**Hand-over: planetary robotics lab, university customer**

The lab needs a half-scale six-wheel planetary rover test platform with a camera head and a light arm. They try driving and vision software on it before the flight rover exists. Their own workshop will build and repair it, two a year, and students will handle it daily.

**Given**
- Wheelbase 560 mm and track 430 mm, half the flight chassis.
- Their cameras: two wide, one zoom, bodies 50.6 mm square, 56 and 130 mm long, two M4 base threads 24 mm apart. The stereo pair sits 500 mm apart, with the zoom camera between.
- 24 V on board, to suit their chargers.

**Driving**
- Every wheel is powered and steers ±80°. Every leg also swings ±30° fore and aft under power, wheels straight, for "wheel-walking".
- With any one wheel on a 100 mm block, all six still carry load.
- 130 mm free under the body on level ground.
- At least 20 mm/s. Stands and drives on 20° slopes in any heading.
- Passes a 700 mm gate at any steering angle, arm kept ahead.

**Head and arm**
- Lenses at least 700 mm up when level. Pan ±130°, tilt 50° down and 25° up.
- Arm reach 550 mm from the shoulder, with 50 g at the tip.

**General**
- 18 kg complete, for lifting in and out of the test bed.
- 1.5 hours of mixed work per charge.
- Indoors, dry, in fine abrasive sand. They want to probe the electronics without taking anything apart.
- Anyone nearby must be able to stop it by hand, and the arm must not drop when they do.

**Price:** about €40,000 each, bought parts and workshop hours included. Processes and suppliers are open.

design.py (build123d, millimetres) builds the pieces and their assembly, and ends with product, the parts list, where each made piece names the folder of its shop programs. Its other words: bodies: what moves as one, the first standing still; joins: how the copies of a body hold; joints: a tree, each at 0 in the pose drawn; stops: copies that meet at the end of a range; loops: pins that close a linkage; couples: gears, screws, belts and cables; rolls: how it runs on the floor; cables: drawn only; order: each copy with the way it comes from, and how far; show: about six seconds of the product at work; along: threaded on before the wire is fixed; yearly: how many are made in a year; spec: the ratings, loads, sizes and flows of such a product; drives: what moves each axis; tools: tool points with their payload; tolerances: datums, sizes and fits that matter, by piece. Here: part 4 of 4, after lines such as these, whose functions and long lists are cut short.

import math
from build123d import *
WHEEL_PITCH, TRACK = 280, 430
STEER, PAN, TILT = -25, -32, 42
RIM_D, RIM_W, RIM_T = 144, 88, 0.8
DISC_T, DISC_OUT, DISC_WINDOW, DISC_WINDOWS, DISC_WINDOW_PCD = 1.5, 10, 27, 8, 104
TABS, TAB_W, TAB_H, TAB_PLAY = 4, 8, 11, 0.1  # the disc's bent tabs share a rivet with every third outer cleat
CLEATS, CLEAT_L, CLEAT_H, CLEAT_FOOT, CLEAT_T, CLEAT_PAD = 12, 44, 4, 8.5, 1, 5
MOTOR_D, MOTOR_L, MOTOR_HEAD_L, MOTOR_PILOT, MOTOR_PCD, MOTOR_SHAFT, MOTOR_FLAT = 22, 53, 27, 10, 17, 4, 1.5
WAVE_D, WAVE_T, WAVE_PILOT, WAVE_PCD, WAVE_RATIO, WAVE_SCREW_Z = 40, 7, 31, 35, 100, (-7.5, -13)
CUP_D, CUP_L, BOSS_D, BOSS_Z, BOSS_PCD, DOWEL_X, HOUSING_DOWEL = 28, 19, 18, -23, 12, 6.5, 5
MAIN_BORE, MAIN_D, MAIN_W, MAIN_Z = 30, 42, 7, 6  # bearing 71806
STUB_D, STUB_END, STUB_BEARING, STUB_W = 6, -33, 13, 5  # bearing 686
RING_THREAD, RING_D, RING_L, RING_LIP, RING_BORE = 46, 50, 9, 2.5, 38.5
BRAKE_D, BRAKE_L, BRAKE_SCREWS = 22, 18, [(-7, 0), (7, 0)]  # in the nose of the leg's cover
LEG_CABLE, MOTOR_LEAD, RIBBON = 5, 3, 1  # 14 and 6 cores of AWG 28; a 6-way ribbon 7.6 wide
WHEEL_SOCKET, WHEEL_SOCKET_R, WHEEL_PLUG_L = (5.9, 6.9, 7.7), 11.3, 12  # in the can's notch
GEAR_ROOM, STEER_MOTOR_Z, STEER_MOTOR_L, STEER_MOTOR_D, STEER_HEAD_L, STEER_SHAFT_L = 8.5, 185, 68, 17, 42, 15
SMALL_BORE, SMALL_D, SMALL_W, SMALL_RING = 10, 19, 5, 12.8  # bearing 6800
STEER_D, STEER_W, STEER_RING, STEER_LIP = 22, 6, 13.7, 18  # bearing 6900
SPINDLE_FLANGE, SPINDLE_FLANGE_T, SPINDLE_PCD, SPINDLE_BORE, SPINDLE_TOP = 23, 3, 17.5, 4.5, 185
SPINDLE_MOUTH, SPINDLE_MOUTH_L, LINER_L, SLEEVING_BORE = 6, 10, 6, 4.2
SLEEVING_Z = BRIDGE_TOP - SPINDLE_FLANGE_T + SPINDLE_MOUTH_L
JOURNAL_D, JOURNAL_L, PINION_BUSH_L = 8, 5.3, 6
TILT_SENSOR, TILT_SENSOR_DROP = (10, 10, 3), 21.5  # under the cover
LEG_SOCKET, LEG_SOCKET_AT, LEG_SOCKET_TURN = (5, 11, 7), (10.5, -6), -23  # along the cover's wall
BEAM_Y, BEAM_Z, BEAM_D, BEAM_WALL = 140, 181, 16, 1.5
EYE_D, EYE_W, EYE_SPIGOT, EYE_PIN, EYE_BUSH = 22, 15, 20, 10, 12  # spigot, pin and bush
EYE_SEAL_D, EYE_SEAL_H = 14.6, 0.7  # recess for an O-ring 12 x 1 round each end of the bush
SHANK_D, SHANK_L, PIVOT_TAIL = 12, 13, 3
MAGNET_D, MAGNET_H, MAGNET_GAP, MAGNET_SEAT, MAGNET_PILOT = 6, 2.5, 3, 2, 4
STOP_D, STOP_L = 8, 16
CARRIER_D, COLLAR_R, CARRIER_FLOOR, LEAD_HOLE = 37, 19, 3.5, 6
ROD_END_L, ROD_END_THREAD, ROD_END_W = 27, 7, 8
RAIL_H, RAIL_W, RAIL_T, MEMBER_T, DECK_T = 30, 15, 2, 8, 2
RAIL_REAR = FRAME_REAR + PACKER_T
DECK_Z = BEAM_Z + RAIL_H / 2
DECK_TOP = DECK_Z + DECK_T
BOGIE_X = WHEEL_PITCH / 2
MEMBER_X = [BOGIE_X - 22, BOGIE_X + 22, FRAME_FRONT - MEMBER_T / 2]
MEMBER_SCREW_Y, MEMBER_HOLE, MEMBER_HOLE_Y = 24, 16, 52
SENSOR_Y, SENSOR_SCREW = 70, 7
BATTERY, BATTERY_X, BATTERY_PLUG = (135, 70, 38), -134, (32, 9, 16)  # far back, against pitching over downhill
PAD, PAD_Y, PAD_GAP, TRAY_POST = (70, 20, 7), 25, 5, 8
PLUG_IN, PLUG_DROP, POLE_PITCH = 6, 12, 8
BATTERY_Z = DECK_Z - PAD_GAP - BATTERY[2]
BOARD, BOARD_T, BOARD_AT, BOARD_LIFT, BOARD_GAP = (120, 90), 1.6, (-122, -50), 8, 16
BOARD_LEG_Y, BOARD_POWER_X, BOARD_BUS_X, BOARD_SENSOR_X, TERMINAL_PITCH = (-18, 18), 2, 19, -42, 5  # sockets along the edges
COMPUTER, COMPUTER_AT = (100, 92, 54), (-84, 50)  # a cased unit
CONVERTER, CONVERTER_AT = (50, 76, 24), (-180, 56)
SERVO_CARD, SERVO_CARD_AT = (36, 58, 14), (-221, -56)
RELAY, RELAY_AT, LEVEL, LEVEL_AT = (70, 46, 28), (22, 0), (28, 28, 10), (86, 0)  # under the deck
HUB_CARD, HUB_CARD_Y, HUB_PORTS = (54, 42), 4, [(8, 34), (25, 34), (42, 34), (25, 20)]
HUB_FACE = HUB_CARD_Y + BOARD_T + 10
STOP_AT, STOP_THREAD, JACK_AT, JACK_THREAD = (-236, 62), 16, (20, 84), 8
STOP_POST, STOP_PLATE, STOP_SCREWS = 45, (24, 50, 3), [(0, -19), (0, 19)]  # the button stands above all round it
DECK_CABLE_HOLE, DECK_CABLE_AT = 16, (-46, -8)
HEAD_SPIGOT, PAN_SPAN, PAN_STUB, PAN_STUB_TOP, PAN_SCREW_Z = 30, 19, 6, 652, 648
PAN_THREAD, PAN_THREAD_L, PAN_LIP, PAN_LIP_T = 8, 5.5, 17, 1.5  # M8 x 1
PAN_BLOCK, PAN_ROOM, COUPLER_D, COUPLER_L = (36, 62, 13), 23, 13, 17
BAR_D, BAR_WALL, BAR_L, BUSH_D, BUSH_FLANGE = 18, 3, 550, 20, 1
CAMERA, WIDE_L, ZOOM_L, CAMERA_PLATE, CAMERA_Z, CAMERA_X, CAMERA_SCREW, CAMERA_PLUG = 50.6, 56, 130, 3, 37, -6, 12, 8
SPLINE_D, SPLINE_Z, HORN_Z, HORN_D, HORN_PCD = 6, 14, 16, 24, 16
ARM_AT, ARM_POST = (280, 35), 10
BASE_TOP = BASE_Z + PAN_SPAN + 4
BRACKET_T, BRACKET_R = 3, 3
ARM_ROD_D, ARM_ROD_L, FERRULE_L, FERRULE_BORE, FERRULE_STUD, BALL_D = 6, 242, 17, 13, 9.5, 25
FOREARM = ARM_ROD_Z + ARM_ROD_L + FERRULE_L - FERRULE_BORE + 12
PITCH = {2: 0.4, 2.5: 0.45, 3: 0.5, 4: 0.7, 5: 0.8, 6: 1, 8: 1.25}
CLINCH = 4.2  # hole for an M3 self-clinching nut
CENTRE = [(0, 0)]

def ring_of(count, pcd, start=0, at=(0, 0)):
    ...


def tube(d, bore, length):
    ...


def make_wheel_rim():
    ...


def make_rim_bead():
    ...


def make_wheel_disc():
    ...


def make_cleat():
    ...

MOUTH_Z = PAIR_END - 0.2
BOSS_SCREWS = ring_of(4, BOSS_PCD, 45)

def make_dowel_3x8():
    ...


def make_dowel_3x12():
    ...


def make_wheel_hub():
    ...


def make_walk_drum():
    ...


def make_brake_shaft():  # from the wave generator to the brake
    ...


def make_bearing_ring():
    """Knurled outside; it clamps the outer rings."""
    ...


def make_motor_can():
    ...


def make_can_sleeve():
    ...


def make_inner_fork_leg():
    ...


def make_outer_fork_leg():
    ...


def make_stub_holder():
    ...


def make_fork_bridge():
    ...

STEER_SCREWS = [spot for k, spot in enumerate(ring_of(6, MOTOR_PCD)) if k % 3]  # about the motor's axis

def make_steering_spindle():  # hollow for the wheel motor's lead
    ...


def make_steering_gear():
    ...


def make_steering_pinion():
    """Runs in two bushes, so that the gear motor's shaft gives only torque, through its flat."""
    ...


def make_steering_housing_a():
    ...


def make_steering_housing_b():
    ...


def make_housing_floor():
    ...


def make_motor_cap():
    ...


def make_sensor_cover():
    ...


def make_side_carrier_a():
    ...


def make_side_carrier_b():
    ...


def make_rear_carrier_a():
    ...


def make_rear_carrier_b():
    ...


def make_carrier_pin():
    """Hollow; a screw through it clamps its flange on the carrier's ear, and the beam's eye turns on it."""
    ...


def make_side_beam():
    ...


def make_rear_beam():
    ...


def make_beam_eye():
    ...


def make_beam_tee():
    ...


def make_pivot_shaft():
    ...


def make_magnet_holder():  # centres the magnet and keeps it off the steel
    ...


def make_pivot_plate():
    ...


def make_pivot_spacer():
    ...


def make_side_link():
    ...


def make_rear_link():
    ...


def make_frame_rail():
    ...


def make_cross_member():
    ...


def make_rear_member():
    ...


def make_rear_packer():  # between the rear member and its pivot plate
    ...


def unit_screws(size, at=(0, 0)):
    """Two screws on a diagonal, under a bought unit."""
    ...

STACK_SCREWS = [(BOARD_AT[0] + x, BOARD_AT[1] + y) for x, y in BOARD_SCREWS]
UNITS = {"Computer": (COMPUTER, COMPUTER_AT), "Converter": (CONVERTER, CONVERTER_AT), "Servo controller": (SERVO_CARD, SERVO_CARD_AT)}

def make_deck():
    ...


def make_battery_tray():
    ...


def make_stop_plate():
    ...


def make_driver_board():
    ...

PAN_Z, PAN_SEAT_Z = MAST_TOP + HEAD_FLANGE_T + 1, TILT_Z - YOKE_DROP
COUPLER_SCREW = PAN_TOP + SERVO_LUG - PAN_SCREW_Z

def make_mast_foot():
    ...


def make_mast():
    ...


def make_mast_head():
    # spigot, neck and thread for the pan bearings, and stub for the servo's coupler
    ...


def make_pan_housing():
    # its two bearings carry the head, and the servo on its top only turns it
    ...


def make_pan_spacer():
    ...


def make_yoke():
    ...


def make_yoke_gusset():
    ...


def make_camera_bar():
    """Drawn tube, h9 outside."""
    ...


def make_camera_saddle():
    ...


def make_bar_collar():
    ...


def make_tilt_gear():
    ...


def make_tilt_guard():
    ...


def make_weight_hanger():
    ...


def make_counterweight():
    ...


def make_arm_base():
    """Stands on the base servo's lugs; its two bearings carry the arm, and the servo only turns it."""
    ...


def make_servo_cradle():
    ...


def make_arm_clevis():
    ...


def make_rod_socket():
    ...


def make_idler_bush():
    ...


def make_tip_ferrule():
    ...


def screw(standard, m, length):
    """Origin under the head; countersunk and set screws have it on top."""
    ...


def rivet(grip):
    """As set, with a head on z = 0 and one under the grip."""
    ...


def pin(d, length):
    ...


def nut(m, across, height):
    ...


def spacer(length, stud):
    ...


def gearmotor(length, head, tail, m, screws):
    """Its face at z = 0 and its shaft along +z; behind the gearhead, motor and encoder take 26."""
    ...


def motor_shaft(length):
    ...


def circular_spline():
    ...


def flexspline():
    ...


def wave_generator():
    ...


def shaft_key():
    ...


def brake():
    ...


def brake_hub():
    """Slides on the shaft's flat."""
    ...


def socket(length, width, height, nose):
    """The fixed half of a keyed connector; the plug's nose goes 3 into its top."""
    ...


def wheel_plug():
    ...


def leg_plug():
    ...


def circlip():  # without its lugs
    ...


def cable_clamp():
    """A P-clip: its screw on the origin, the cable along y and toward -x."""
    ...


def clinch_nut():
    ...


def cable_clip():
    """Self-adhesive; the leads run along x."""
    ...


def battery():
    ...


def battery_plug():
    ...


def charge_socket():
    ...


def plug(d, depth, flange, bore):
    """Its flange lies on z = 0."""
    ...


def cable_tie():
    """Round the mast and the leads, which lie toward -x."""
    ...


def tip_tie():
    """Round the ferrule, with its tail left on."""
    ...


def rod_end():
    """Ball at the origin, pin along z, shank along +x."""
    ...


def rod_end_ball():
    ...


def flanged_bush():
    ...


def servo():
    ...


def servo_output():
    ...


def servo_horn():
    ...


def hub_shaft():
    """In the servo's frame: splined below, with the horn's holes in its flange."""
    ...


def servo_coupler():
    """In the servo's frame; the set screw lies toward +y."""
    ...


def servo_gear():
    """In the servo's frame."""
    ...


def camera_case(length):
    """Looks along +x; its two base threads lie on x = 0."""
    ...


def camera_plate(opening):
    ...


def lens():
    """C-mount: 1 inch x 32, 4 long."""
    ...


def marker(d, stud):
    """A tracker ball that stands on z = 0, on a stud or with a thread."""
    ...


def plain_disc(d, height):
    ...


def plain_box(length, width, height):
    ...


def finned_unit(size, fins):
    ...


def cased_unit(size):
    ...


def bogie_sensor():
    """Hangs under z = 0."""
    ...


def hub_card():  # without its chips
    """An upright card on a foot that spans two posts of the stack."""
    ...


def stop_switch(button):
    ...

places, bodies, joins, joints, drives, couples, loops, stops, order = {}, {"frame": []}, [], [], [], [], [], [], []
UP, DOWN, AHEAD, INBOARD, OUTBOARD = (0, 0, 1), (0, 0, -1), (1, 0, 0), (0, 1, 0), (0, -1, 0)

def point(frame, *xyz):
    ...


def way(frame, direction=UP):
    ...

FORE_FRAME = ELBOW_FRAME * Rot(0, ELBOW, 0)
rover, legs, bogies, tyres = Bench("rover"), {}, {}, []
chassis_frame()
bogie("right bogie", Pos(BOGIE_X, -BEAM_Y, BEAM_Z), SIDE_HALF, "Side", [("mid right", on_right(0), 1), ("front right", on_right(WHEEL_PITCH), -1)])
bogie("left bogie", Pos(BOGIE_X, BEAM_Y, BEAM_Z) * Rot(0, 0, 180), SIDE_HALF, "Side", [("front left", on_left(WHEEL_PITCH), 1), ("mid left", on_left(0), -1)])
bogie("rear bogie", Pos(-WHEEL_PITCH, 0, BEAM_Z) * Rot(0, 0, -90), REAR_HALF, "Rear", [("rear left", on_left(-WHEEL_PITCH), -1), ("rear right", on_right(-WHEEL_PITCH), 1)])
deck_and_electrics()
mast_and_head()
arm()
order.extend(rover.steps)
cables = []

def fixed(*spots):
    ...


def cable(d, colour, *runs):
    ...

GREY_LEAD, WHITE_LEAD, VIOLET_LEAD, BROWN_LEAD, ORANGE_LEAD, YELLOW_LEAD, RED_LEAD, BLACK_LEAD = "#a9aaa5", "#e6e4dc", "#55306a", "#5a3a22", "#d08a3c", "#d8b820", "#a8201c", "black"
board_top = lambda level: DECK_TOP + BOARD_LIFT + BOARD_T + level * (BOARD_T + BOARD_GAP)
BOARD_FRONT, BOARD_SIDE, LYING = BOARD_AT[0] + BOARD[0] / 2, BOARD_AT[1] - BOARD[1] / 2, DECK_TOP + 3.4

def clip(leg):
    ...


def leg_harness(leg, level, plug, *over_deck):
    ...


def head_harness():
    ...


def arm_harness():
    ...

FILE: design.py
def power_and_bus():
    hole = lambda u, v: [(DECK_CABLE_AT[0] + u, DECK_CABLE_AT[1] + v, z) for z in (DECK_Z - 4, DECK_TOP + 2)]
    socket = lambda x, level: [(BOARD_AT[0] + x, BOARD_SIDE - out, board_top(level) + 3.5) for out in (8, -2)]
    pole = lambda k: [(BATTERY_X + BATTERY[0] / 2 - PLUG_IN + x, k * POLE_PITCH, BATTERY_Z + BATTERY[2] - PLUG_DROP) for x in (0, BATTERY_PLUG[2], BATTERY_PLUG[2] + 5)]
    relay = lambda y, drop: [(RELAY_AT[0] - RELAY[0] / 2 - out, y, DECK_Z - drop) for out in (0, 6)]
    unit = lambda name, x, y, z: tuple(c + u * size / 2 for c, u, size in zip(UNITS[name][1], (x, y), UNITS[name][0])) + (DECK_TOP + z,)

    def chain(d, colour, x):
        for level in (0, 1):
            cable(d, colour, fixed(*socket(x, level)[::-1], (BOARD_AT[0] + x, BOARD_SIDE - 16, board_top(level) + 12), *socket(x, level + 1)))

    for s, colour in ((-1, RED_LEAD), (1, BLACK_LEAD)):
        cable(2.5, colour, fixed(*pole(s / 2 - 1), *relay(4 * s - 8, 20)[::-1]))
        cable(1.5, colour, fixed(*pole(s / 2 + 1), (-32, 34 + 2 * s, 174), (4, 74 + 2 * s, 170), *((JACK_AT[0], JACK_AT[1] + 2 * s, DECK_TOP - z) for z in (21, 13))))
        x = BOARD_POWER_X + s * TERMINAL_PITCH / 2
        cable(2.5, colour, fixed(*relay(2 * s - 18, 23), (-36, -36 + 2 * s, 168), (-84, -66 + 3 * s, 158), (BOARD_AT[0] + x + 3, -104, 157), (BOARD_AT[0] + x, -118, 180), (BOARD_AT[0] + x, -115, 203), *socket(x, 0)))
        chain(2.5, colour, x)
        inlet = unit("Converter", 1, -0.5 + 0.08 * s, 12)
        cable(2.5, colour, fixed(*relay(4 * s - 8, 13), (-38, 2 * s - 6, 184), *hole(1.5 * s, 3), (-52, -2, 210 + 2 * s), (-66, -0.5, 213 + 2 * s), (-128, -0.5, 213 + 2 * s), (-141, 10, 211), (-143, inlet[1] - 8, 210), inlet))
        cable(2, colour, fixed(unit("Converter", 1, 0.5 + 0.08 * s, 12), (COMPUTER_AT[0] - COMPUTER[0] / 2, *unit("Converter", 1, 0.5 + 0.08 * s, 12)[1:])))
        six = unit("Converter", -1, -0.7 + 0.08 * s, 12)
        cable(2.5, colour, fixed(six, (six[0] - 10, six[1], 213), (-228 + 3 * s, 10, 236), (-234 + 2 * s, -22, 240), unit("Servo controller", -0.75, 0.75 + 0.1 * s, 26), unit("Servo controller", -0.75, 0.75 + 0.1 * s, SERVO_CARD[2])))
        twelve, card = unit("Converter", 0.1 * s, -0.9, CONVERTER[2]), (STACK_SCREWS[0][0] + 6 + 2 * s, BOARD_AT[1] + HUB_FACE - 10, board_top(2) + 18)
        cable(1.5, colour, fixed(twelve, (*twelve[:2], 240), (card[0] - 4, 0, 268), (card[0], card[1] + 14, card[2] + 2), card))
    button = [(*STOP_AT, z) for z in (DECK_TOP + STOP_POST + STOP_PLATE[2] - 34, DECK_TOP, DECK_Z - 3)]
    cable(MOTOR_LEAD, GREY_LEAD, fixed(*button, (RAIL_REAR - 5, 57, BEAM_Z + 3), (RAIL_REAR + MEMBER_T / 2, MEMBER_HOLE_Y + 1, BEAM_Z), (-196, 56, 179), (-70, 56, 179), (-34, 28, 184), *relay(17, 10)[::-1]))
    enable = unit("Converter", 1, -0.85, 18)
    cable(2, YELLOW_LEAD, fixed(*relay(4, 7), (-36, -2, 187), *hole(4.3, 1), (-49, -2, 214), (-66, -0.5, 219), (-130, -0.5, 219), (-143, 14, 217), enable))
    port = unit("Computer", 0.6, -1, 30)
    cable(2, WHITE_LEAD, fixed((LEVEL_AT[0], -LEVEL[1] / 2, DECK_Z - 5), (LEVEL_AT[0] - 6, -26, 190), (50, -31, 190), (-16, -30, 188), (-37, -14, 187), *hole(4, -2), (-45, -8, 216), (port[0], port[1] - 7, port[2] - 1), port))
    uplink = (STACK_SCREWS[0][0] + HUB_PORTS[3][0], BOARD_AT[1] + HUB_FACE, board_top(2) + HUB_PORTS[3][1])
    cable(3, WHITE_LEAD, fixed(unit("Computer", -1, -0.7, 44), (-143, 17, 243), (-152, 0, 256), (uplink[0], uplink[1] + 10, uplink[2]), uplink))
    cable(2, WHITE_LEAD, fixed(unit("Computer", -1, -0.9, 34), (-160, 8, 236), (-215, -5, 262), (-244, -42, 254), (-240, -72, 238), unit("Servo controller", -0.75, -0.7, 24), unit("Servo controller", -0.75, -0.7, SERVO_CARD[2])))
    cable(3, YELLOW_LEAD, fixed(unit("Computer", 0.94, -0.5, 27), (-24, 25, 227), (-18, 0, 244), (-56, -70, 282), (-62, -102, 266), (-54, -116, 246), (-76, -120, 238), (-98, -113, 244), *socket(BOARD_BUS_X, 2)))
    chain(2, YELLOW_LEAD, BOARD_BUS_X)
    for level, side in enumerate((-1, 1, 0)):
        face, rear = BEAM_Y - SENSOR_Y - 4, SENSOR_Y - WHEEL_PITCH
        start = ([(BOGIE_X, side * face, 178), (BOGIE_X - 3, side * (face - 11), 179), (MEMBER_X[0], side * MEMBER_HOLE_Y, BEAM_Z), (90, side * 56, 182), (-20, side * 56, 186), (-46 + 3 * side, side * 22 - 8, 187)]
                 if side else [(rear, -11, 180), (rear, -30, 180), (-196, -45, 180), (-80, -46, 180), (-52, -24, 185)])
        x = BOARD_AT[0] + BOARD_SENSOR_X
        cable(1.5, WHITE_LEAD, fixed(*start, *hole(2 * side - 1.5, -3), (-52, -30, LYING), (-56, -92, LYING), (-80, -104, LYING + 8), (x + 30, -108, 210 + 6 * level), (x + 6, -112 - 3 * level, board_top(level)), *socket(BOARD_SENSOR_X, level)))


leg_harness("mid right", 0, 0, (-38, -104, 205), *clip("mid right"), (12, -80, 206), (-2, -67, 210), (-33, -68, 211))
leg_harness("front right", 0, 1, (318, -98, 211), (292, -86, 205), *clip("front right"), (240, -80, LYING), (150, -86, LYING), (30, -78, LYING), (-10, -46, 204), (-32, -33, 211))
leg_harness("front left", 1, 0, (318, 98, 211), (292, 90, 205), *clip("front left"), (240, 86, LYING), (150, 88, LYING), (60, 80, LYING), (10, 30, LYING), (-8, -44, 214), (-28, -66, 228))
leg_harness("mid left", 1, 1, (-38, 104, 209), (-18, 86, 205), *clip("mid left"), (-12, 40, LYING), (-16, -8, 210), (-32, -29, 226))
leg_harness("rear right", 2, 0, (-312, -99, 210), (-272, -94, 205), (-240, -93, 203), (-214, -94, 202), *clip("rear right"), (-170, -103, 202), (-110, -103, 202), (-80, -103, 203), (-56, -102, 207), (-40, -96, 224), (-36, -76, 243))
leg_harness("rear left", 2, 1, (-312, 99, 210), (-272, 97, 205), (-240, 96, 202), (-220, 86, LYING), *clip("rear left"), (-213, 22, LYING), (-196, 2, LYING), (-160, -0.5, LYING), (-86, -0.5, LYING), (-60, 0, LYING + 3), (-34, -4, 220), (-34, -25, 243))
head_harness()
arm_harness()
power_and_bus()

if __name__ == "__main__":
    copies = lambda where, piece: [place * piece for place in where]
    assembly = Compound(children=[
        *copies(places["Wheel rim"], make_wheel_rim()),  # Wheel rim
        *copies(places["Rim bead"], make_rim_bead()),  # Rim bead
        *copies(places["Wheel disc"], make_wheel_disc()),  # Wheel disc
        *copies(places["Cleat"], make_cleat()),  # Cleat
        *copies(places["Wheel hub"], make_wheel_hub()),  # Wheel hub
        *copies(places["Walk drum"], make_walk_drum()),  # Walk drum
        *copies(places["Dowel 3x8"], make_dowel_3x8()),  # Dowel 3x8
        *copies(places["Dowel 3x12"], make_dowel_3x12()),  # Dowel 3x12
        *copies(places["Bearing ring"], make_bearing_ring()),  # Bearing ring
        *copies(places["Motor can"], make_motor_can()),  # Motor can
        *copies(places["Can sleeve"], make_can_sleeve()),  # Can sleeve
        *copies(places["Brake shaft"], make_brake_shaft()),  # Brake shaft
        *copies(places["Inner fork leg"], make_inner_fork_leg()),  # Inner fork leg
        *copies(places["Outer fork leg"], make_outer_fork_leg()),  # Outer fork leg
        *copies(places["Stub holder"], make_stub_holder()),  # Stub holder
        *copies(places["Fork bridge"], make_fork_bridge()),  # Fork bridge
        *copies(places["Steering spindle"], make_steering_spindle()),  # Steering spindle
        *copies(places["Steering gear"], make_steering_gear()),  # Steering gear
        *copies(places["Steering pinion"], make_steering_pinion()),  # Steering pinion
        *copies(places["Steering housing A"], make_steering_housing_a()),  # Steering housing A
        *copies(places["Steering housing B"], make_steering_housing_b()),  # Steering housing B
        *copies(places["Housing floor"], make_housing_floor()),  # Housing floor
        *copies(places["Motor cap"], make_motor_cap()),  # Motor cap
        *copies(places["Sensor cover"], make_sensor_cover()),  # Sensor cover
        *copies(places["Side carrier A"], make_side_carrier_a()),  # Side carrier A
        *copies(places["Side carrier B"], make_side_carrier_b()),  # Side carrier B
        *copies(places["Rear carrier A"], make_rear_carrier_a()),  # Rear carrier A
        *copies(places["Rear carrier B"], make_rear_carrier_b()),  # Rear carrier B
        *copies(places["Carrier pin"], make_carrier_pin()),  # Carrier pin
        *copies(places["Side beam"], make_side_beam()),  # Side beam
        *copies(places["Rear beam"], make_rear_beam()),  # Rear beam
        *copies(places["Beam eye"], make_beam_eye()),  # Beam eye
        *copies(places["Beam tee"], make_beam_tee()),  # Beam tee
        *copies(places["Pivot shaft"], make_pivot_shaft()),  # Pivot shaft
        *copies(places["Magnet holder"], make_magnet_holder()),  # Magnet holder
        *copies(places["Pivot plate"], make_pivot_plate()),  # Pivot plate
        *copies(places["Pivot spacer"], make_pivot_spacer()),  # Pivot spacer
        *copies(places["Side link"], make_side_link()),  # Side link
        *copies(places["Rear link"], make_rear_link()),  # Rear link
        *copies(places["Frame rail"], make_frame_rail()),  # Frame rail
        *copies(places["Cross member"], make_cross_member()),  # Cross member
        *copies(places["Rear member"], make_rear_member()),  # Rear member
        *copies(places["Rear packer"], make_rear_packer()),  # Rear packer
        *copies(places["Deck"], make_deck()),  # Deck
        *copies(places["Battery tray"], make_battery_tray()),  # Battery tray
        *copies(places["Stop plate"], make_stop_plate()),  # Stop plate
        *copies(places["Driver board"], make_driver_board()),  # Driver board
        *copies(places["Mast foot"], make_mast_foot()),  # Mast foot
        *copies(places["Mast"], make_mast()),  # Mast
        *copies(places["Mast head"], make_mast_head()),  # Mast head
        *copies(places["Pan housing"], make_pan_housing()),  # Pan housing
        *copies(places["Pan spacer"], make_pan_spacer()),  # Pan spacer
        *copies(places["Yoke"], make_yoke()),  # Yoke
        *copies(places["Yoke gusset"], make_yoke_gusset()),  # Yoke gusset
        *copies(places["Camera bar"], make_camera_bar()),  # Camera bar
        *copies(places["Camera saddle"], make_camera_saddle()),  # Camera saddle
        *copies(places["Bar collar"], make_bar_collar()),  # Bar collar
        *copies(places["Tilt gear"], make_tilt_gear()),  # Tilt gear
        *copies(places["Tilt guard"], make_tilt_guard()),  # Tilt guard
        *copies(places["Weight hanger"], make_weight_hanger()),  # Weight hanger

        *copies(places["Counterweight"], make_counterweight()),  # Counterweight
        *copies(places["Arm base"], make_arm_base()),  # Arm base
        *copies(places["Servo cradle"], make_servo_cradle()),  # Servo cradle
        *copies(places["Arm clevis"], make_arm_clevis()),  # Arm clevis
        *copies(places["Rod socket"], make_rod_socket()),  # Rod socket
        *copies(places["Idler bush"], make_idler_bush()),  # Idler bush
        *copies(places["Tip ferrule"], make_tip_ferrule()),  # Tip ferrule
        *copies(places["Drive gearmotor"], gearmotor(MOTOR_L, MOTOR_HEAD_L, MOTOR_D, 2, ring_of(2, MOTOR_PCD))),  # Drive gearmotor
        *copies(places["Drive gearmotor shaft"], motor_shaft(13)),  # Drive gearmotor shaft
        *copies(places["Steering gearmotor"], gearmotor(STEER_MOTOR_L, STEER_HEAD_L, STEER_MOTOR_D, 2.5, STEER_SCREWS)),  # Steering gearmotor
        *copies(places["Steering gearmotor shaft"], motor_shaft(STEER_SHAFT_L)),  # Steering gearmotor shaft
        *copies(places["Circular spline"], circular_spline()),  # Circular spline
        *copies(places["Flexspline"], flexspline()),  # Flexspline
        *copies(places["Wave generator"], wave_generator()),  # Wave generator
        *copies(places["Walk brake"], brake()),  # Walk brake
        *copies(places["Walk brake hub"], brake_hub()),  # Walk brake hub
        *copies(places["Bearing 71806 inner"], tube(34, MAIN_BORE, MAIN_W)),  # Bearing 71806 inner
        *copies(places["Bearing 71806 outer"], tube(MAIN_D, 34.1, MAIN_W)),  # Bearing 71806 outer
        *copies(places["Bearing 6800 inner"], tube(12.9, SMALL_BORE, SMALL_W)),  # Bearing 6800 inner
        *copies(places["Bearing 6800 outer"], tube(SMALL_D, 13.3, SMALL_W)),  # Bearing 6800 outer
        *copies(places["Neck spacer"], tube(13, SMALL_BORE + 0.1, PAN_SPAN - 2 * SMALL_W)),  # Neck spacer
        *copies(places["Bearing 6900 inner"], tube(13.8, SMALL_BORE, STEER_W)),  # Bearing 6900 inner
        *copies(places["Bearing 6900 outer"], tube(STEER_D, 14.3, STEER_W)),  # Bearing 6900 outer
        *copies(places["Pinion bush"], tube(MOTOR_PILOT + 0.03, JOURNAL_D + 0.02, PINION_BUSH_L)),  # Pinion bush
        *copies(places["Lead liner"], tube(SPINDLE_MOUTH - 0.05, SPINDLE_MOUTH - 1, LINER_L)),  # Lead liner
        *copies(places["Spindle sleeving"], tube(SPINDLE_BORE - 0.05, SLEEVING_BORE, SPINDLE_TOP - SLEEVING_Z)),  # Spindle sleeving
        *copies(places["Bearing 686 inner"], tube(8.2, STUB_D, STUB_W)),  # Bearing 686 inner
        *copies(places["Bearing 686 outer"], tube(STUB_BEARING, 8.7, STUB_W)),  # Bearing 686 outer
        *copies(places["Spindle key"], shaft_key()),  # Spindle key
        *copies(places["Circlip"], circlip()),  # Circlip
        *copies(places["Ring magnet"], tube(9, SPINDLE_BORE, 2)),  # Ring magnet
        *copies(places["Steering sensor"], plain_box(5.5, 7, 3)),  # Steering sensor
        *copies(places["Leg tilt sensor"], plain_box(*TILT_SENSOR)),  # Leg tilt sensor
        *copies(places["Cable clamp"], cable_clamp()),  # Cable clamp
        *copies(places["Leg socket"], socket(*LEG_SOCKET, (LEG_SOCKET[0] - 1.5, LEG_SOCKET[1] - 1.5))),  # Leg socket
        *copies(places["Leg plug"], leg_plug()),  # Leg plug
        *copies(places["Wheel socket"], socket(*WHEEL_SOCKET, (4, 4))),  # Wheel socket
        *copies(places["Wheel plug"], wheel_plug()),  # Wheel plug
        *copies(places["Rivet"], rivet(CLEAT_T + RIM_T)),  # Rivet
        *copies(places["Disc rivet"], rivet(CLEAT_T + RIM_T + TAB_PLAY + DISC_T)),  # Disc rivet
        *copies(places["Dowel 3x16"], pin(3, 16)),  # Dowel 3x16
        *copies(places["Dowel 3x20"], pin(3, 20)),  # Dowel 3x20
        *copies(places["Dowel 3x24"], pin(3, 24)),  # Dowel 3x24
        *copies(places["Dowel 8x16"], pin(STOP_D, STOP_L)),  # Dowel 8x16
        *copies(places["Eye bush"], tube(EYE_BUSH + 0.03, EYE_PIN + 0.03, EYE_W)),  # Eye bush
        *copies(places["Eye seal"], tube(EYE_SEAL_D, EYE_BUSH + 0.03, EYE_SEAL_H)),  # Eye seal
        *copies(places["Thin nut M8"], nut(PAN_THREAD, 13, 4)),  # Thin nut M8
        *copies(places["Pan washer"], tube(13, PAN_THREAD + 0.1, 1)),  # Pan washer
        *copies(places["Washer M5"], tube(10, 5.3, 1)),  # Washer M5
        *copies(places["Washer M6"], tube(18, 6.4, 1.6)),  # Washer M6
        *copies(places["Clinch nut"], clinch_nut()),  # Clinch nut
        *copies(places["Tray post"], tube(CLINCH, 3, TRAY_POST)),  # Tray post
        *copies(places["Pivot magnet"], plain_disc(MAGNET_D, MAGNET_H)),  # Pivot magnet
        *copies(places["Rod end"], rod_end()),  # Rod end
        *copies(places["Rod end ball"], rod_end_ball()),  # Rod end ball
        *copies(places["Lock nut M5"], nut(5, 8, 2.5)),  # Lock nut M5
        *copies(places["Bogie sensor"], bogie_sensor()),  # Bogie sensor
        *copies(places["Battery"], battery()),  # Battery
        *copies(places["Battery pad"], plain_box(*PAD)),  # Battery pad
        *copies(places["Battery plug"], battery_plug()),  # Battery plug
        *copies(places["Charge socket"], charge_socket()),  # Charge socket
        *copies(places["Socket nut"], nut(JACK_THREAD, 13, 4)),  # Socket nut
        *copies(places["Cable clip"], cable_clip()),  # Cable clip
        *copies(places["Computer"], finned_unit(COMPUTER, 10)),  # Computer
        *copies(places["Converter"], finned_unit(CONVERTER, 8)),  # Converter
        *copies(places["Servo controller"], finned_unit(SERVO_CARD, 3)),  # Servo controller
        *copies(places["Stop relay"], cased_unit(RELAY)),  # Stop relay
        *copies(places["Chassis tilt sensor"], cased_unit(LEVEL)),  # Chassis tilt sensor
        *copies(places["FireWire hub"], hub_card()),  # FireWire hub
        *copies(places["Board foot"], spacer(BOARD_LIFT, 0)),  # Board foot
        *copies(places["Board post"], spacer(BOARD_GAP, 6)),  # Board post
        *copies(places["Arm post"], spacer(ARM_POST, 0)),  # Arm post
        *copies(places["Stop post"], spacer(STOP_POST, 0)),  # Stop post
        *copies(places["Stop switch"], stop_switch(False)),  # Stop switch
        *copies(places["Switch nut"], nut(STOP_THREAD, 19, 3)),  # Switch nut
        *copies(places["Stop button"], stop_switch(True)),  # Stop button
        *copies(places["Servo"], servo()),  # Servo
        *copies(places["Servo output"], servo_output()),  # Servo output
        *copies(places["Servo horn"], servo_horn()),  # Servo horn
        *copies(places["Hub shaft"], hub_shaft()),  # Hub shaft
        *copies(places["Servo coupler"], servo_coupler()),  # Servo coupler
        *copies(places["Tilt pinion"], servo_gear()),  # Tilt pinion
        *copies(places["Bar cap"], plug(BAR_D - 2 * BAR_WALL + 0.04, 8, BAR_D, 0)),  # Bar cap
        *copies(places["Lead bush"], plug(LEAD_HOLE, COLLAR_R - MAIN_BORE / 2, 9, MOTOR_LEAD + 0.1)),  # Lead bush
        *copies(places["Deck bush"], plug(DECK_CABLE_HOLE, 4, 20, 13)),  # Deck bush
        *copies(places["Member bush"], plug(MEMBER_HOLE, MEMBER_T, 20, 13)),  # Member bush
        *copies(places["Cable tie"], cable_tie()),  # Cable tie
        *copies(places["Tip tie"], tip_tie()),  # Tip tie
        *copies(places["Bar bush"], flanged_bush()),  # Bar bush
        *copies(places["Wide camera"], camera_case(WIDE_L)),  # Wide camera
        *copies(places["Wide camera front"], camera_plate(25.4)),  # Wide camera front
        *copies(places["Wide camera back"], camera_plate(0)),  # Wide camera back
        *copies(places["Zoom camera"], camera_case(ZOOM_L)),  # Zoom camera
        *copies(places["Zoom camera front"], camera_plate(30)),  # Zoom camera front
        *copies(places["Zoom camera back"], camera_plate(0)),  # Zoom camera back
        *copies(places["Lens"], lens()),  # Lens
        *copies(places["Arm rod"], tube(ARM_ROD_D, 4, ARM_ROD_L)),  # Arm rod
        *copies(places["Tip ball"], marker(BALL_D, False)),  # Tip ball
        *copies(places["Marker"], marker(14, True)),  # Marker
        *copies(places["Button screw M3x10"], screw("ISO7380", 3, 10)),  # Button screw M3x10
        *copies(places["Button screw M3x5"], screw("ISO7380", 3, 5)),  # Button screw M3x5
        *copies(places["Button screw M3x6"], screw("ISO7380", 3, 6)),  # Button screw M3x6
        *copies(places["Button screw M3x8"], screw("ISO7380", 3, 8)),  # Button screw M3x8
        *copies(places["Button screw M4x10"], screw("ISO7380", 4, 10)),  # Button screw M4x10
        *copies(places["Button screw M4x16"], screw("ISO7380", 4, 16)),  # Button screw M4x16
        *copies(places["Button screw M5x14"], screw("ISO7380", 5, 14)),  # Button screw M5x14
        *copies(places["Cap screw M2.5x12"], screw("ISO4762", 2.5, 12)),  # Cap screw M2.5x12
        *copies(places["Cap screw M2.5x25"], screw("ISO4762", 2.5, 25)),  # Cap screw M2.5x25
        *copies(places["Cap screw M2x6"], screw("ISO4762", 2, 6)),  # Cap screw M2x6
        *copies(places["Cap screw M3x16"], screw("ISO4762", 3, 16)),  # Cap screw M3x16
        *copies(places["Cap screw M3x18"], screw("ISO4762", 3, 18)),  # Cap screw M3x18
        *copies(places["Cap screw M3x35"], screw("ISO4762", 3, 35)),  # Cap screw M3x35
        *copies(places["Cap screw M4x25"], screw("ISO4762", 4, 25)),  # Cap screw M4x25
        *copies(places["Cap screw M6x30"], screw("ISO4762", 6, 30)),  # Cap screw M6x30
        *copies(places["Countersunk screw M2.5x10"], screw("ISO10642", 2.5, 10)),  # Countersunk screw M2.5x10
        *copies(places["Countersunk screw M2.5x12"], screw("ISO10642", 2.5, 12)),  # Countersunk screw M2.5x12
        *copies(places["Countersunk screw M2x10"], screw("ISO10642", 2, 10)),  # Countersunk screw M2x10
        *copies(places["Countersunk screw M2x6"], screw("ISO10642", 2, 6)),  # Countersunk screw M2x6
        *copies(places["Countersunk screw M2x8"], screw("ISO10642", 2, 8)),  # Countersunk screw M2x8
        *copies(places["Countersunk screw M3x10"], screw("ISO10642", 3, 10)),  # Countersunk screw M3x10
        *copies(places["Countersunk screw M3x6"], screw("ISO10642", 3, 6)),  # Countersunk screw M3x6
        *copies(places["Countersunk screw M4x16"], screw("ISO10642", 4, 16)),  # Countersunk screw M4x16
        *copies(places["Countersunk screw M4x35"], screw("ISO10642", 4, 35)),  # Countersunk screw M4x35
        *copies(places["Set screw M3x3"], screw("ISO4026", 3, 3)),  # Set screw M3x3
        *copies(places["Set screw M4x4"], screw("ISO4026", 4, 4)),  # Set screw M4x4
        *copies(places["Set screw M4x8"], screw("ISO4026", 4, 8)),  # Set screw M4x8
    ])

# 42CrMo4 is cut as sold, quenched and tempered
AL, AL5, AL63, SS, SS3, STEEL = "aluminium 6061-T6", "aluminium 5052-H32", "aluminium 6063-T6", "stainless steel 304", "stainless steel 303", "mild steel S235"
POM, BRASS, FR4, AL7, ALLOY = "acetal (POM)", "brass C360", "FR4", "aluminium 7075-T6", "alloy steel 42CrMo4"
BLACK, DARK, GREY, PALE, OLIVE, BLUE = (f"{colour} anodised aluminium" for colour in ("#1b1c1e", "#3a3c3a", "#858886", "#b4b7b5", "#5f5b4c", "#2448b0"))
DULL, BRIGHT, BLACKED, ZINC, PLASTIC, GREEN = "#8f8c85 stainless steel", "stainless steel", "blackened steel", "#727873 zinc steel", "black plastic", "#1c6a2c plastic"
STANDARDS = {"Cap": "ISO4762", "Button": "ISO7380", "Countersunk": "ISO10642", "Set": "ISO4026"}
REDUCER = "strain wave reducer, component set size 11, 100:1"
DRIVE_MOTOR = "DC gear motor 22 x 53 mm, 24 V 5 W, planetary 29:1, 0.12 N m, with encoder and 6-core lead"
STEER_MOTOR = "DC gear motor, 17 mm 24 V 3 W on a 22 mm planetary head 1621:1, 2 N m, 3 N m peak, with encoder and ribbon lead"
BRAKE = "spring-applied brake 22 x 18, 24 V 2.4 W, 0.1 N m, for a 4 mm shaft"
MAIN_PAIR = "sealed angular contact ball bearing 71806, 30 x 42 x 7, matched for light preload back to back"
SERVO = "bus servo in the standard case 40 x 20 x 37, 6 V 3 A, steel gears, twin ball bearings, 2.9 N m stall, 360 degree magnetic encoder with feedback, no end stop"
WIDE, ZOOM = "FireWire CCD camera 1024 x 768, C/CS mount, 12 V 2 W", "FireWire colour zoom camera 1024 x 768, 12 V 3 W"
ROD_END, STOP = "rod end M5 female, ISO 12240-4", "latching stop switch 16 mm, two opening contacts, 30 V DC 1 A"


def made(folder, material, finish=None, **more):
    return {"folder": folder, "material": material, **({"finish": finish} if finish else {}), **more}


def thread(male, d, start, end, spots=CENTRE, pitch=None):
    return [{"male": male, "d": d, "pitch": pitch or PITCH[d], "from": [x, y, start], "to": [x, y, end]} for x, y in spots]


THREADS = {
    "Hub": thread(True, RING_THREAD, MOUTH_Z - 6.5, MOUTH_Z, pitch=1),
    "Mast head": thread(True, PAN_THREAD, PAN_Z + PAN_SPAN + 1.2, PAN_Z + PAN_SPAN + PAN_THREAD_L, pitch=1),
    "Bearing ring": thread(False, RING_THREAD, 0, RING_L - RING_LIP - 2, pitch=1),
}
CAMERA_THREADS = thread(False, 4, -CAMERA / 2, 6 - CAMERA / 2, [(0, -CAMERA_SCREW), (0, CAMERA_SCREW)])
unit_threads = lambda size: thread(False, 3, 0, 6, unit_screws(size))

pieces = {
    "Wheel rim": made("wheel_rim", SS, DULL),
    "Rim bead": made("rim_bead", SS, BRIGHT),
    "Wheel disc": made("wheel_disc", SS, "#2a2b2a paint"),
    "Cleat": made("cleat", SS, BRIGHT),
    "Wheel hub": made("wheel_hub", AL, BLACK, threads=THREADS["Hub"]),
    "Walk drum": made("walk_drum", AL, OLIVE, threads=THREADS["Hub"]),
    "Dowel 3x8": made("dowel_3x8", ALLOY, BLACKED),
    "Dowel 3x12": made("dowel_3x12", ALLOY, BLACKED),
    "Bearing ring": made("bearing_ring", AL, BLACK, threads=THREADS["Bearing ring"]),
    "Motor can": made("motor_can", AL, BLACK),
    "Can sleeve": made("can_sleeve", AL, BLACK),
    "Brake shaft": made("brake_shaft", SS3, BRIGHT),
    "Inner fork leg": made("inner_fork_leg", AL, DARK),
    "Outer fork leg": made("outer_fork_leg", AL, DARK),
    "Stub holder": made("stub_holder", AL, DARK),
    "Fork bridge": made("fork_bridge", AL, DARK),
    "Steering spindle": made("steering_spindle", ALLOY, BLACKED),
    "Steering gear": made("steering_gear", ALLOY, BLACKED),
    "Steering pinion": made("steering_pinion", ALLOY, BLACKED),
    "Steering housing A": made("steering_housing_a", AL, GREY),
    "Steering housing B": made("steering_housing_b", AL, GREY),
    "Housing floor": made("housing_floor", AL, GREY),
    "Motor cap": made("motor_cap", POM, PLASTIC),
    "Sensor cover": made("sensor_cover", POM, PLASTIC),
    "Side carrier A": made("side_carrier_a", AL, PALE),
    "Side carrier B": made("side_carrier_b", AL, PALE),
    "Rear carrier A": made("rear_carrier_a", AL, PALE),
    "Rear carrier B": made("rear_carrier_b", AL, PALE),
    "Carrier pin": made("carrier_pin", ALLOY, BLACKED),
    "Side beam": made("side_beam", AL, BLACK),
    "Rear beam": made("rear_beam", AL, BLACK),
    "Beam eye": made("beam_eye", AL, BLACK),
    "Beam tee": made("beam_tee", AL, BLACK),
    "Pivot shaft": made("pivot_shaft", ALLOY, BLACKED),
    "Magnet holder": made("magnet_holder", BRASS),
    "Pivot plate": made("pivot_plate", AL, BLACK),
    "Pivot spacer": made("pivot_spacer", AL),
    "Side link": made("side_link", SS3, BRIGHT),
    "Rear link": made("rear_link", SS3, BRIGHT),
    "Frame rail": made("frame_rail", AL63, GREY),
    "Cross member": made("cross_member", AL, GREY),
    "Rear member": made("rear_member", AL, GREY),
    "Rear packer": made("rear_packer", AL, GREY),
    "Deck": made("deck", AL5),
    "Battery tray": made("battery_tray", AL5),
    "Stop plate": made("stop_plate", AL5),
    "Driver board": made("driver_board", FR4, GREEN),
    "Mast foot": made("mast_foot", AL),
    "Mast": made("mast", AL, BLACK),
    "Mast head": made("mast_head", AL7, threads=THREADS["Mast head"]),
    "Pan housing": made("pan_housing", AL),
    "Pan spacer": made("pan_spacer", AL),
    "Yoke": made("yoke", AL5, DARK),
    "Yoke gusset": made("yoke_gusset", AL5, DARK),
    "Camera bar": made("camera_bar", AL, BLACK),
    "Camera saddle": made("camera_saddle", AL, BLACK),
    "Bar collar": made("bar_collar", AL),
    "Tilt gear": made("tilt_gear", AL),
    "Tilt guard": made("tilt_guard", POM, PLASTIC),
    "Weight hanger": made("weight_hanger", AL, BLACK),
    "Counterweight": made("counterweight", STEEL, ZINC),
    "Arm base": made("arm_base", AL, BLACK),
    "Servo cradle": made("servo_cradle", AL5, BLACK),
    "Arm clevis": made("arm_clevis", AL5, BLACK),
    "Rod socket": made("rod_socket", AL),
    "Idler bush": made("idler_bush", BRASS),
    "Tip ferrule": made("tip_ferrule", AL, BLUE),
    "Drive gearmotor": {"bought": DRIVE_MOTOR, "finish": "steel", "grams": 90, "threads": thread(False, 2, 0, -4.5, ring_of(2, MOTOR_PCD))},
    "Drive gearmotor shaft": {"bought": DRIVE_MOTOR, "finish": "steel", "grams": 2},
    "Steering gearmotor": {"bought": STEER_MOTOR, "finish": "steel", "grams": 115, "threads": thread(False, 2.5, 0, -4.5, STEER_SCREWS)},
    "Steering gearmotor shaft": {"bought": STEER_MOTOR, "finish": "steel", "grams": 2},
    "Circular spline": {"bought": REDUCER, "finish": "steel", "grams": 30},
    "Flexspline": {"bought": REDUCER, "finish": "steel", "grams": 15, "threads": thread(False, 3, BOSS_Z, BOSS_Z + 7, BOSS_SCREWS)},
    "Wave generator": {"bought": REDUCER, "finish": "steel", "grams": 18, "threads": [{"male": False, "d": 3, "pitch": 0.5, "from": [5, 0, z], "to": [MOTOR_FLAT, 0, z]} for z in WAVE_SCREW_Z]},
    "Walk brake": {"bought": BRAKE, "finish": "steel", "grams": 38, "threads": thread(False, 2, BRAKE_L, BRAKE_L - 5, BRAKE_SCREWS)},
    "Walk brake hub": {"bought": BRAKE, "finish": "steel", "grams": 4},
    "Bearing 71806 inner": {"bought": MAIN_PAIR, "finish": "steel", "grams": 10},
    "Bearing 71806 outer": {"bought": MAIN_PAIR, "finish": "steel", "grams": 16},
    "Bearing 6800 inner": {"bought": "BEARING 6800"},  # sealed type, 6800-2RS
    "Bearing 6800 outer": {"bought": "BEARING 6800"},  # sealed type, 6800-2RS
    "Neck spacer": {"bought": "bearing spacer 10 x 13 x 9", "finish": "aluminium", "grams": 1},
    "Bearing 6900 inner": {"bought": "BEARING 6900"},  # sealed type, 6900-2RS
    "Bearing 6900 outer": {"bought": "BEARING 6900"},  # sealed type, 6900-2RS
    "Pinion bush": {"bought": "sintered bronze bush 8 x 10 x 6", "finish": "bronze", "material": "sintered bronze"},
    "Spindle sleeving": {"bought": "thin-wall PET sleeving 4.2 x 4.45, cut to length", "finish": "#dcdcd4 plastic", "material": "PET"},
    "Lead liner": {"bought": "nylon sleeve 5 x 6 x 6", "finish": "#dcdcd4 plastic", "material": "PA6"},
    "Bearing 686 inner": {"bought": "BEARING 686"},  # sealed type, 686-2RS
    "Bearing 686 outer": {"bought": "BEARING 686"},  # sealed type, 686-2RS
    "Spindle key": {"bought": "parallel key DIN 6885 A 3 x 3 x 8", "finish": "steel"},
    "Circlip": {"bought": "circlip DIN 471 10 x 1", "finish": "blackened steel", "material": "spring steel", "flexible": True},
    "Ring magnet": {"bought": "ring magnet 9 x 4.5 x 2, diametric", "finish": "steel", "grams": 1},
    "Steering sensor": {"bought": "Hall angle sensor module, off axis, 5 V", "finish": GREEN, "grams": 1},
    "Leg tilt sensor": {"bought": "potted inclinometer module 10 x 10 x 3, 5 V", "finish": PLASTIC, "grams": 1},
    "Cable clamp": {"bought": "P-clip for a 5 mm cable, M3", "finish": "steel", "material": SS},
    "Leg socket": {"bought": "keyed socket, 2 x 7 poles at 1.25 mm, 1 A", "finish": "#dcdcd4 plastic", "grams": 1},
    "Leg plug": {"bought": "keyed plug, 2 x 7 poles at 1.25 mm, 1 A", "finish": "#dcdcd4 plastic", "grams": 1},
    "Wheel socket": {"bought": "keyed miniature socket, 6 poles, 1 A", "finish": PLASTIC, "grams": 1},
    "Wheel plug": {"bought": "keyed miniature plug, 6 poles, 1 A", "finish": PLASTIC, "grams": 1},
    "Rivet": {"bought": "RIVET 2x1.8", "finish": BRIGHT},
    "Disc rivet": {"bought": "RIVET 2x3.4", "finish": BRIGHT},
    "Dowel 3x16": {"bought": "ISO2338 3x16"},
    "Dowel 3x20": {"bought": "ISO2338 3x20"},
    "Dowel 3x24": {"bought": "ISO2338 3x24"},
    "Dowel 8x16": {"bought": "ISO2338 8x16"},
    "Eye bush": {"bought": "sintered bronze bush 10 x 12 x 15", "finish": "bronze", "material": "sintered bronze"},
    "Eye seal": {"bought": "O-ring 12 x 1, nitrile rubber", "finish": "black rubber", "material": "rubber"},
    "Thin nut M8": {"bought": "ISO4035 M8x1"},
    "Pan washer": {"bought": "bearing spacer 8 x 13 x 1", "finish": "steel"},
    "Washer M5": {"bought": "ISO7089 M5"},
    "Washer M6": {"bought": "large washer ISO 7093-1 M6, 6.4 x 18 x 1.6", "finish": "zinc steel"},  # wider than the bush: it keeps the beam's eye on its pin
    "Clinch nut": {"bought": "CLINCH M3"},
    "Tray post": {"bought": "STANDOFF M3x8"},
    "Pivot magnet": {"bought": "disc magnet 6 x 2.5, diametric", "finish": "steel", "grams": 0.5},
    "Rod end": {"bought": ROD_END, "finish": "steel", "grams": 13, "threads": [{"male": False, "d": 5, "pitch": 0.8, "from": [ROD_END_L, 0, 0], "to": [ROD_END_L - ROD_END_THREAD - 3, 0, 0]}]},
    "Rod end ball": {"bought": ROD_END, "finish": "steel", "grams": 3},
    "Lock nut M5": {"bought": "ISO4035 M5"},
    "Bogie sensor": {"bought": "Hall angle sensor, on axis, 5 V", "finish": PLASTIC, "grams": 6, "threads": thread(False, 3, 0, -7, [(-SENSOR_SCREW, 0), (SENSOR_SCREW, 0)])},
    "Battery": {"bought": "lithium-ion battery pack 7S 24 V 100 Wh, with protection board, thermistor, 15 A fuse and on/off switch", "finish": "#23324a plastic", "grams": 680},
    "Battery pad": {"bought": "self-adhesive foam pad 70 x 20 x 7", "finish": "black rubber", "material": "foam"},
    "Battery plug": {"bought": "keyed battery plug, 4 poles, 20 A", "finish": "#d8b820 plastic", "grams": 6},
    "Charge socket": {"bought": "JACK 5.5x2.1"},
    "Socket nut": {"bought": "ISO4035 M8x1"},
    "Cable clip": {"bought": "self-adhesive cable clip 12 x 12", "finish": "#dcdcd4 plastic", "material": "PA6"},
    "Computer": {"bought": "PC/104 computer with FireWire and wireless link, 5 V 15 W", "finish": "#2c3530 paint", "grams": 420, "threads": unit_threads(COMPUTER)},
    "Converter": {"bought": "DC converter 24 V to 12 V 2 A, 6 V 15 A and 5 V 4 A, 130 W, with soft start and an enable input for the 6 V", "finish": "aluminium", "grams": 160, "threads": unit_threads(CONVERTER)},
    "Servo controller": {"bought": "bus servo controller module, 8 ports with a 3 A resettable fuse each, 6 V 15 A", "finish": GREEN, "grams": 35, "threads": unit_threads(SERVO_CARD)},
    "Stop relay": {"bought": "stop relay module, 18 to 32 V DC 20 A, two contacts in series, soft start, one delayed contact", "finish": PLASTIC, "grams": 110, "threads": unit_threads(RELAY)},
    "Chassis tilt sensor": {"bought": "two-axis inclinometer, 5 V, serial", "finish": PLASTIC, "grams": 12, "threads": unit_threads(LEVEL)},
    "FireWire hub": {"bought": "FireWire hub card, 4 ports, 12 V 1 W, with foot", "finish": GREEN, "grams": 30},
    "Board foot": {"bought": "hexagon spacer M3 x 8, female", "finish": "brass", "threads": thread(False, 3, 0, BOARD_LIFT)},
    "Board post": {"bought": "hexagon spacer M3 x 16, male and female", "finish": "brass", "threads": thread(True, 3, 0, -6) + thread(False, 3, BOARD_GAP, BOARD_GAP - 8)},
    "Arm post": {"bought": "hexagon spacer M3 x 10, female", "finish": BLACK, "grams": 1, "threads": thread(False, 3, 0, ARM_POST)},
    "Stop post": {"bought": "hexagon spacer M3 x 45, female", "finish": "steel", "grams": 8, "threads": thread(False, 3, 0, 8) + thread(False, 3, STOP_POST, STOP_POST - 8)},
    "Stop switch": {"bought": STOP, "finish": PLASTIC, "grams": 12, "threads": thread(True, STOP_THREAD, 0, -14, pitch=1)},
    "Switch nut": {"bought": "panel nut M16 x 1", "finish": "steel", "threads": thread(False, STOP_THREAD, 0, 3, pitch=1)},
    "Stop button": {"bought": STOP, "finish": "#c0281e plastic", "grams": 4},
    "Servo": {"bought": SERVO, "finish": PLASTIC, "grams": 62},
    "Servo output": {"bought": SERVO, "finish": "steel", "grams": 3, "threads": thread(False, 3, SPLINE_Z, SPLINE_Z - 6)},
    "Servo horn": {"bought": "round aluminium servo horn 24 mm, splined", "finish": "aluminium", "grams": 4, "threads": thread(False, 3, HORN_Z, HORN_Z - 3, ring_of(4, HORN_PCD))},
    "Hub shaft": {"bought": "splined servo hub shaft 10 x 25 with a 24 mm flange", "finish": "aluminium", "grams": 7, "threads": thread(False, 3, BASE_TOP, BASE_TOP - 3, ring_of(4, HORN_PCD))},
    "Servo coupler": {"bought": "servo to shaft coupler, splined, 6 mm bore", "finish": "aluminium", "grams": 5, "threads": [{"male": False, "d": 4, "pitch": 0.7, "from": [0, COUPLER_D / 2, COUPLER_SCREW], "to": [0, PAN_STUB / 2 - 0.5, COUPLER_SCREW]}]},
    "Tilt pinion": {"bought": "servo spur gear with splined hub, module 1, 20 teeth", "finish": "brass", "material": BRASS},
    "Bar cap": {"bought": "tube end plug 18 x 3", "finish": PLASTIC, "material": "LDPE"},
    "Lead bush": {"bought": "rubber cable bush for a 6 mm hole and a 3 mm lead", "finish": "black rubber", "material": "rubber"},
    "Member bush": {"bought": "rubber cable bush for a 16 mm hole, 8 long", "finish": "black rubber", "material": "rubber"},
    "Deck bush": {"bought": "rubber cable bush for a 16 mm hole", "finish": "black rubber", "material": "rubber"},
    "Cable tie": {"bought": "nylon cable tie 3.5 x 150", "finish": "#dcdcd4 plastic", "material": "PA6", "flexible": True},
    "Tip tie": {"bought": "nylon cable tie 2.5 x 60", "finish": "#2448b0 plastic", "material": "PA6", "flexible": True},
    "Bar bush": {"bought": "flanged polymer bush 18 x 20 x 7", "finish": "#55554f plastic", "material": POM},
    "Wide camera": {"bought": WIDE, "finish": "#1f66c8 paint", "grams": 215, "threads": CAMERA_THREADS},
    "Wide camera front": {"bought": WIDE, "finish": "black paint", "grams": 25, "threads": thread(False, 25.4, CAMERA_PLATE + 2, 0.5, pitch=0.794)},
    "Wide camera back": {"bought": WIDE, "finish": "black paint", "grams": 25},
    "Zoom camera": {"bought": ZOOM, "finish": "#1f66c8 paint", "grams": 330, "threads": CAMERA_THREADS},
    "Zoom camera front": {"bought": ZOOM, "finish": "black paint", "grams": 25},
    "Zoom camera back": {"bought": ZOOM, "finish": "black paint", "grams": 25},
    "Lens": {"bought": "C-mount lens 8 mm, 35 degree field", "finish": "black paint", "grams": 60, "threads": thread(True, 25.4, 0, -4, pitch=0.794)},
    "Arm rod": {"bought": "carbon fibre tube 6 x 4 x 242", "finish": PLASTIC, "grams": 6},
    "Tip ball": {"bought": "tracker marker ball 25 mm, M4", "finish": "#c9c9c6 plastic", "grams": 7, "threads": thread(False, 4, 0, FERRULE_STUD + 1.5)},
    "Marker": {"bought": "tracker marker ball 14 mm on an M3 stud", "finish": "#c9c9c6 plastic", "grams": 2, "threads": thread(True, 3, 0, -BRACKET_T)},
    **{name: {"bought": f"{STANDARDS[name.split()[0]]} {name.split()[-1]}"} for name in places if " screw M" in name},
}

every = lambda joint, value: {f"{leg} {joint}": value for leg in legs}
product = {
    "name": "Six-wheel planetary rover test platform",
    "yearly": 2,
    "pieces": pieces,
    "bodies": bodies,
    "joins": joins,
    "joints": joints,
    "stops": stops,
    "loops": loops,
    "couples": couples,
    "drives": drives,
    "tools": [{"on": "Tip ball-1", "at": point(FORE_FRAME, 0, 0, FOREARM), "payload_kg": 0.05}],
    "rolls": {"along": way(Rot(0, 0, STEER), AHEAD), "wheels": tyres},
    "cables": cables,
    "order": order,
    "tolerances": {"Pivot shaft": {"features": [{"at": [SHANK_D / 2, 0, -SHANK_L / 2], "size": "h6"}]}, "together": [["Beam tee", "Pivot shaft"]]},
    "show": [
        {"move": {"roll": 250, "pan": 45, "tilt": -40}, "seconds": 2},
        {"move": {**every("steer", -STEER), "pan": -20, "tilt": -10}, "seconds": 1.2},
        {"move": {**every("walk", 12), "arm base": 15, "elbow": -50}, "seconds": 1},
        {"move": {**every("walk", 0), "shoulder": 62, "elbow": -35, "pan": 25, "tilt": 8}, "seconds": 1.5},
        {"move": {"shoulder": 0, "elbow": 0, "arm base": 0, "pan": 0, "tilt": 0, **every("steer", 0)}, "seconds": 1.3},
    ],
    "spec": {"grams": 18000, "volts": 24},
}
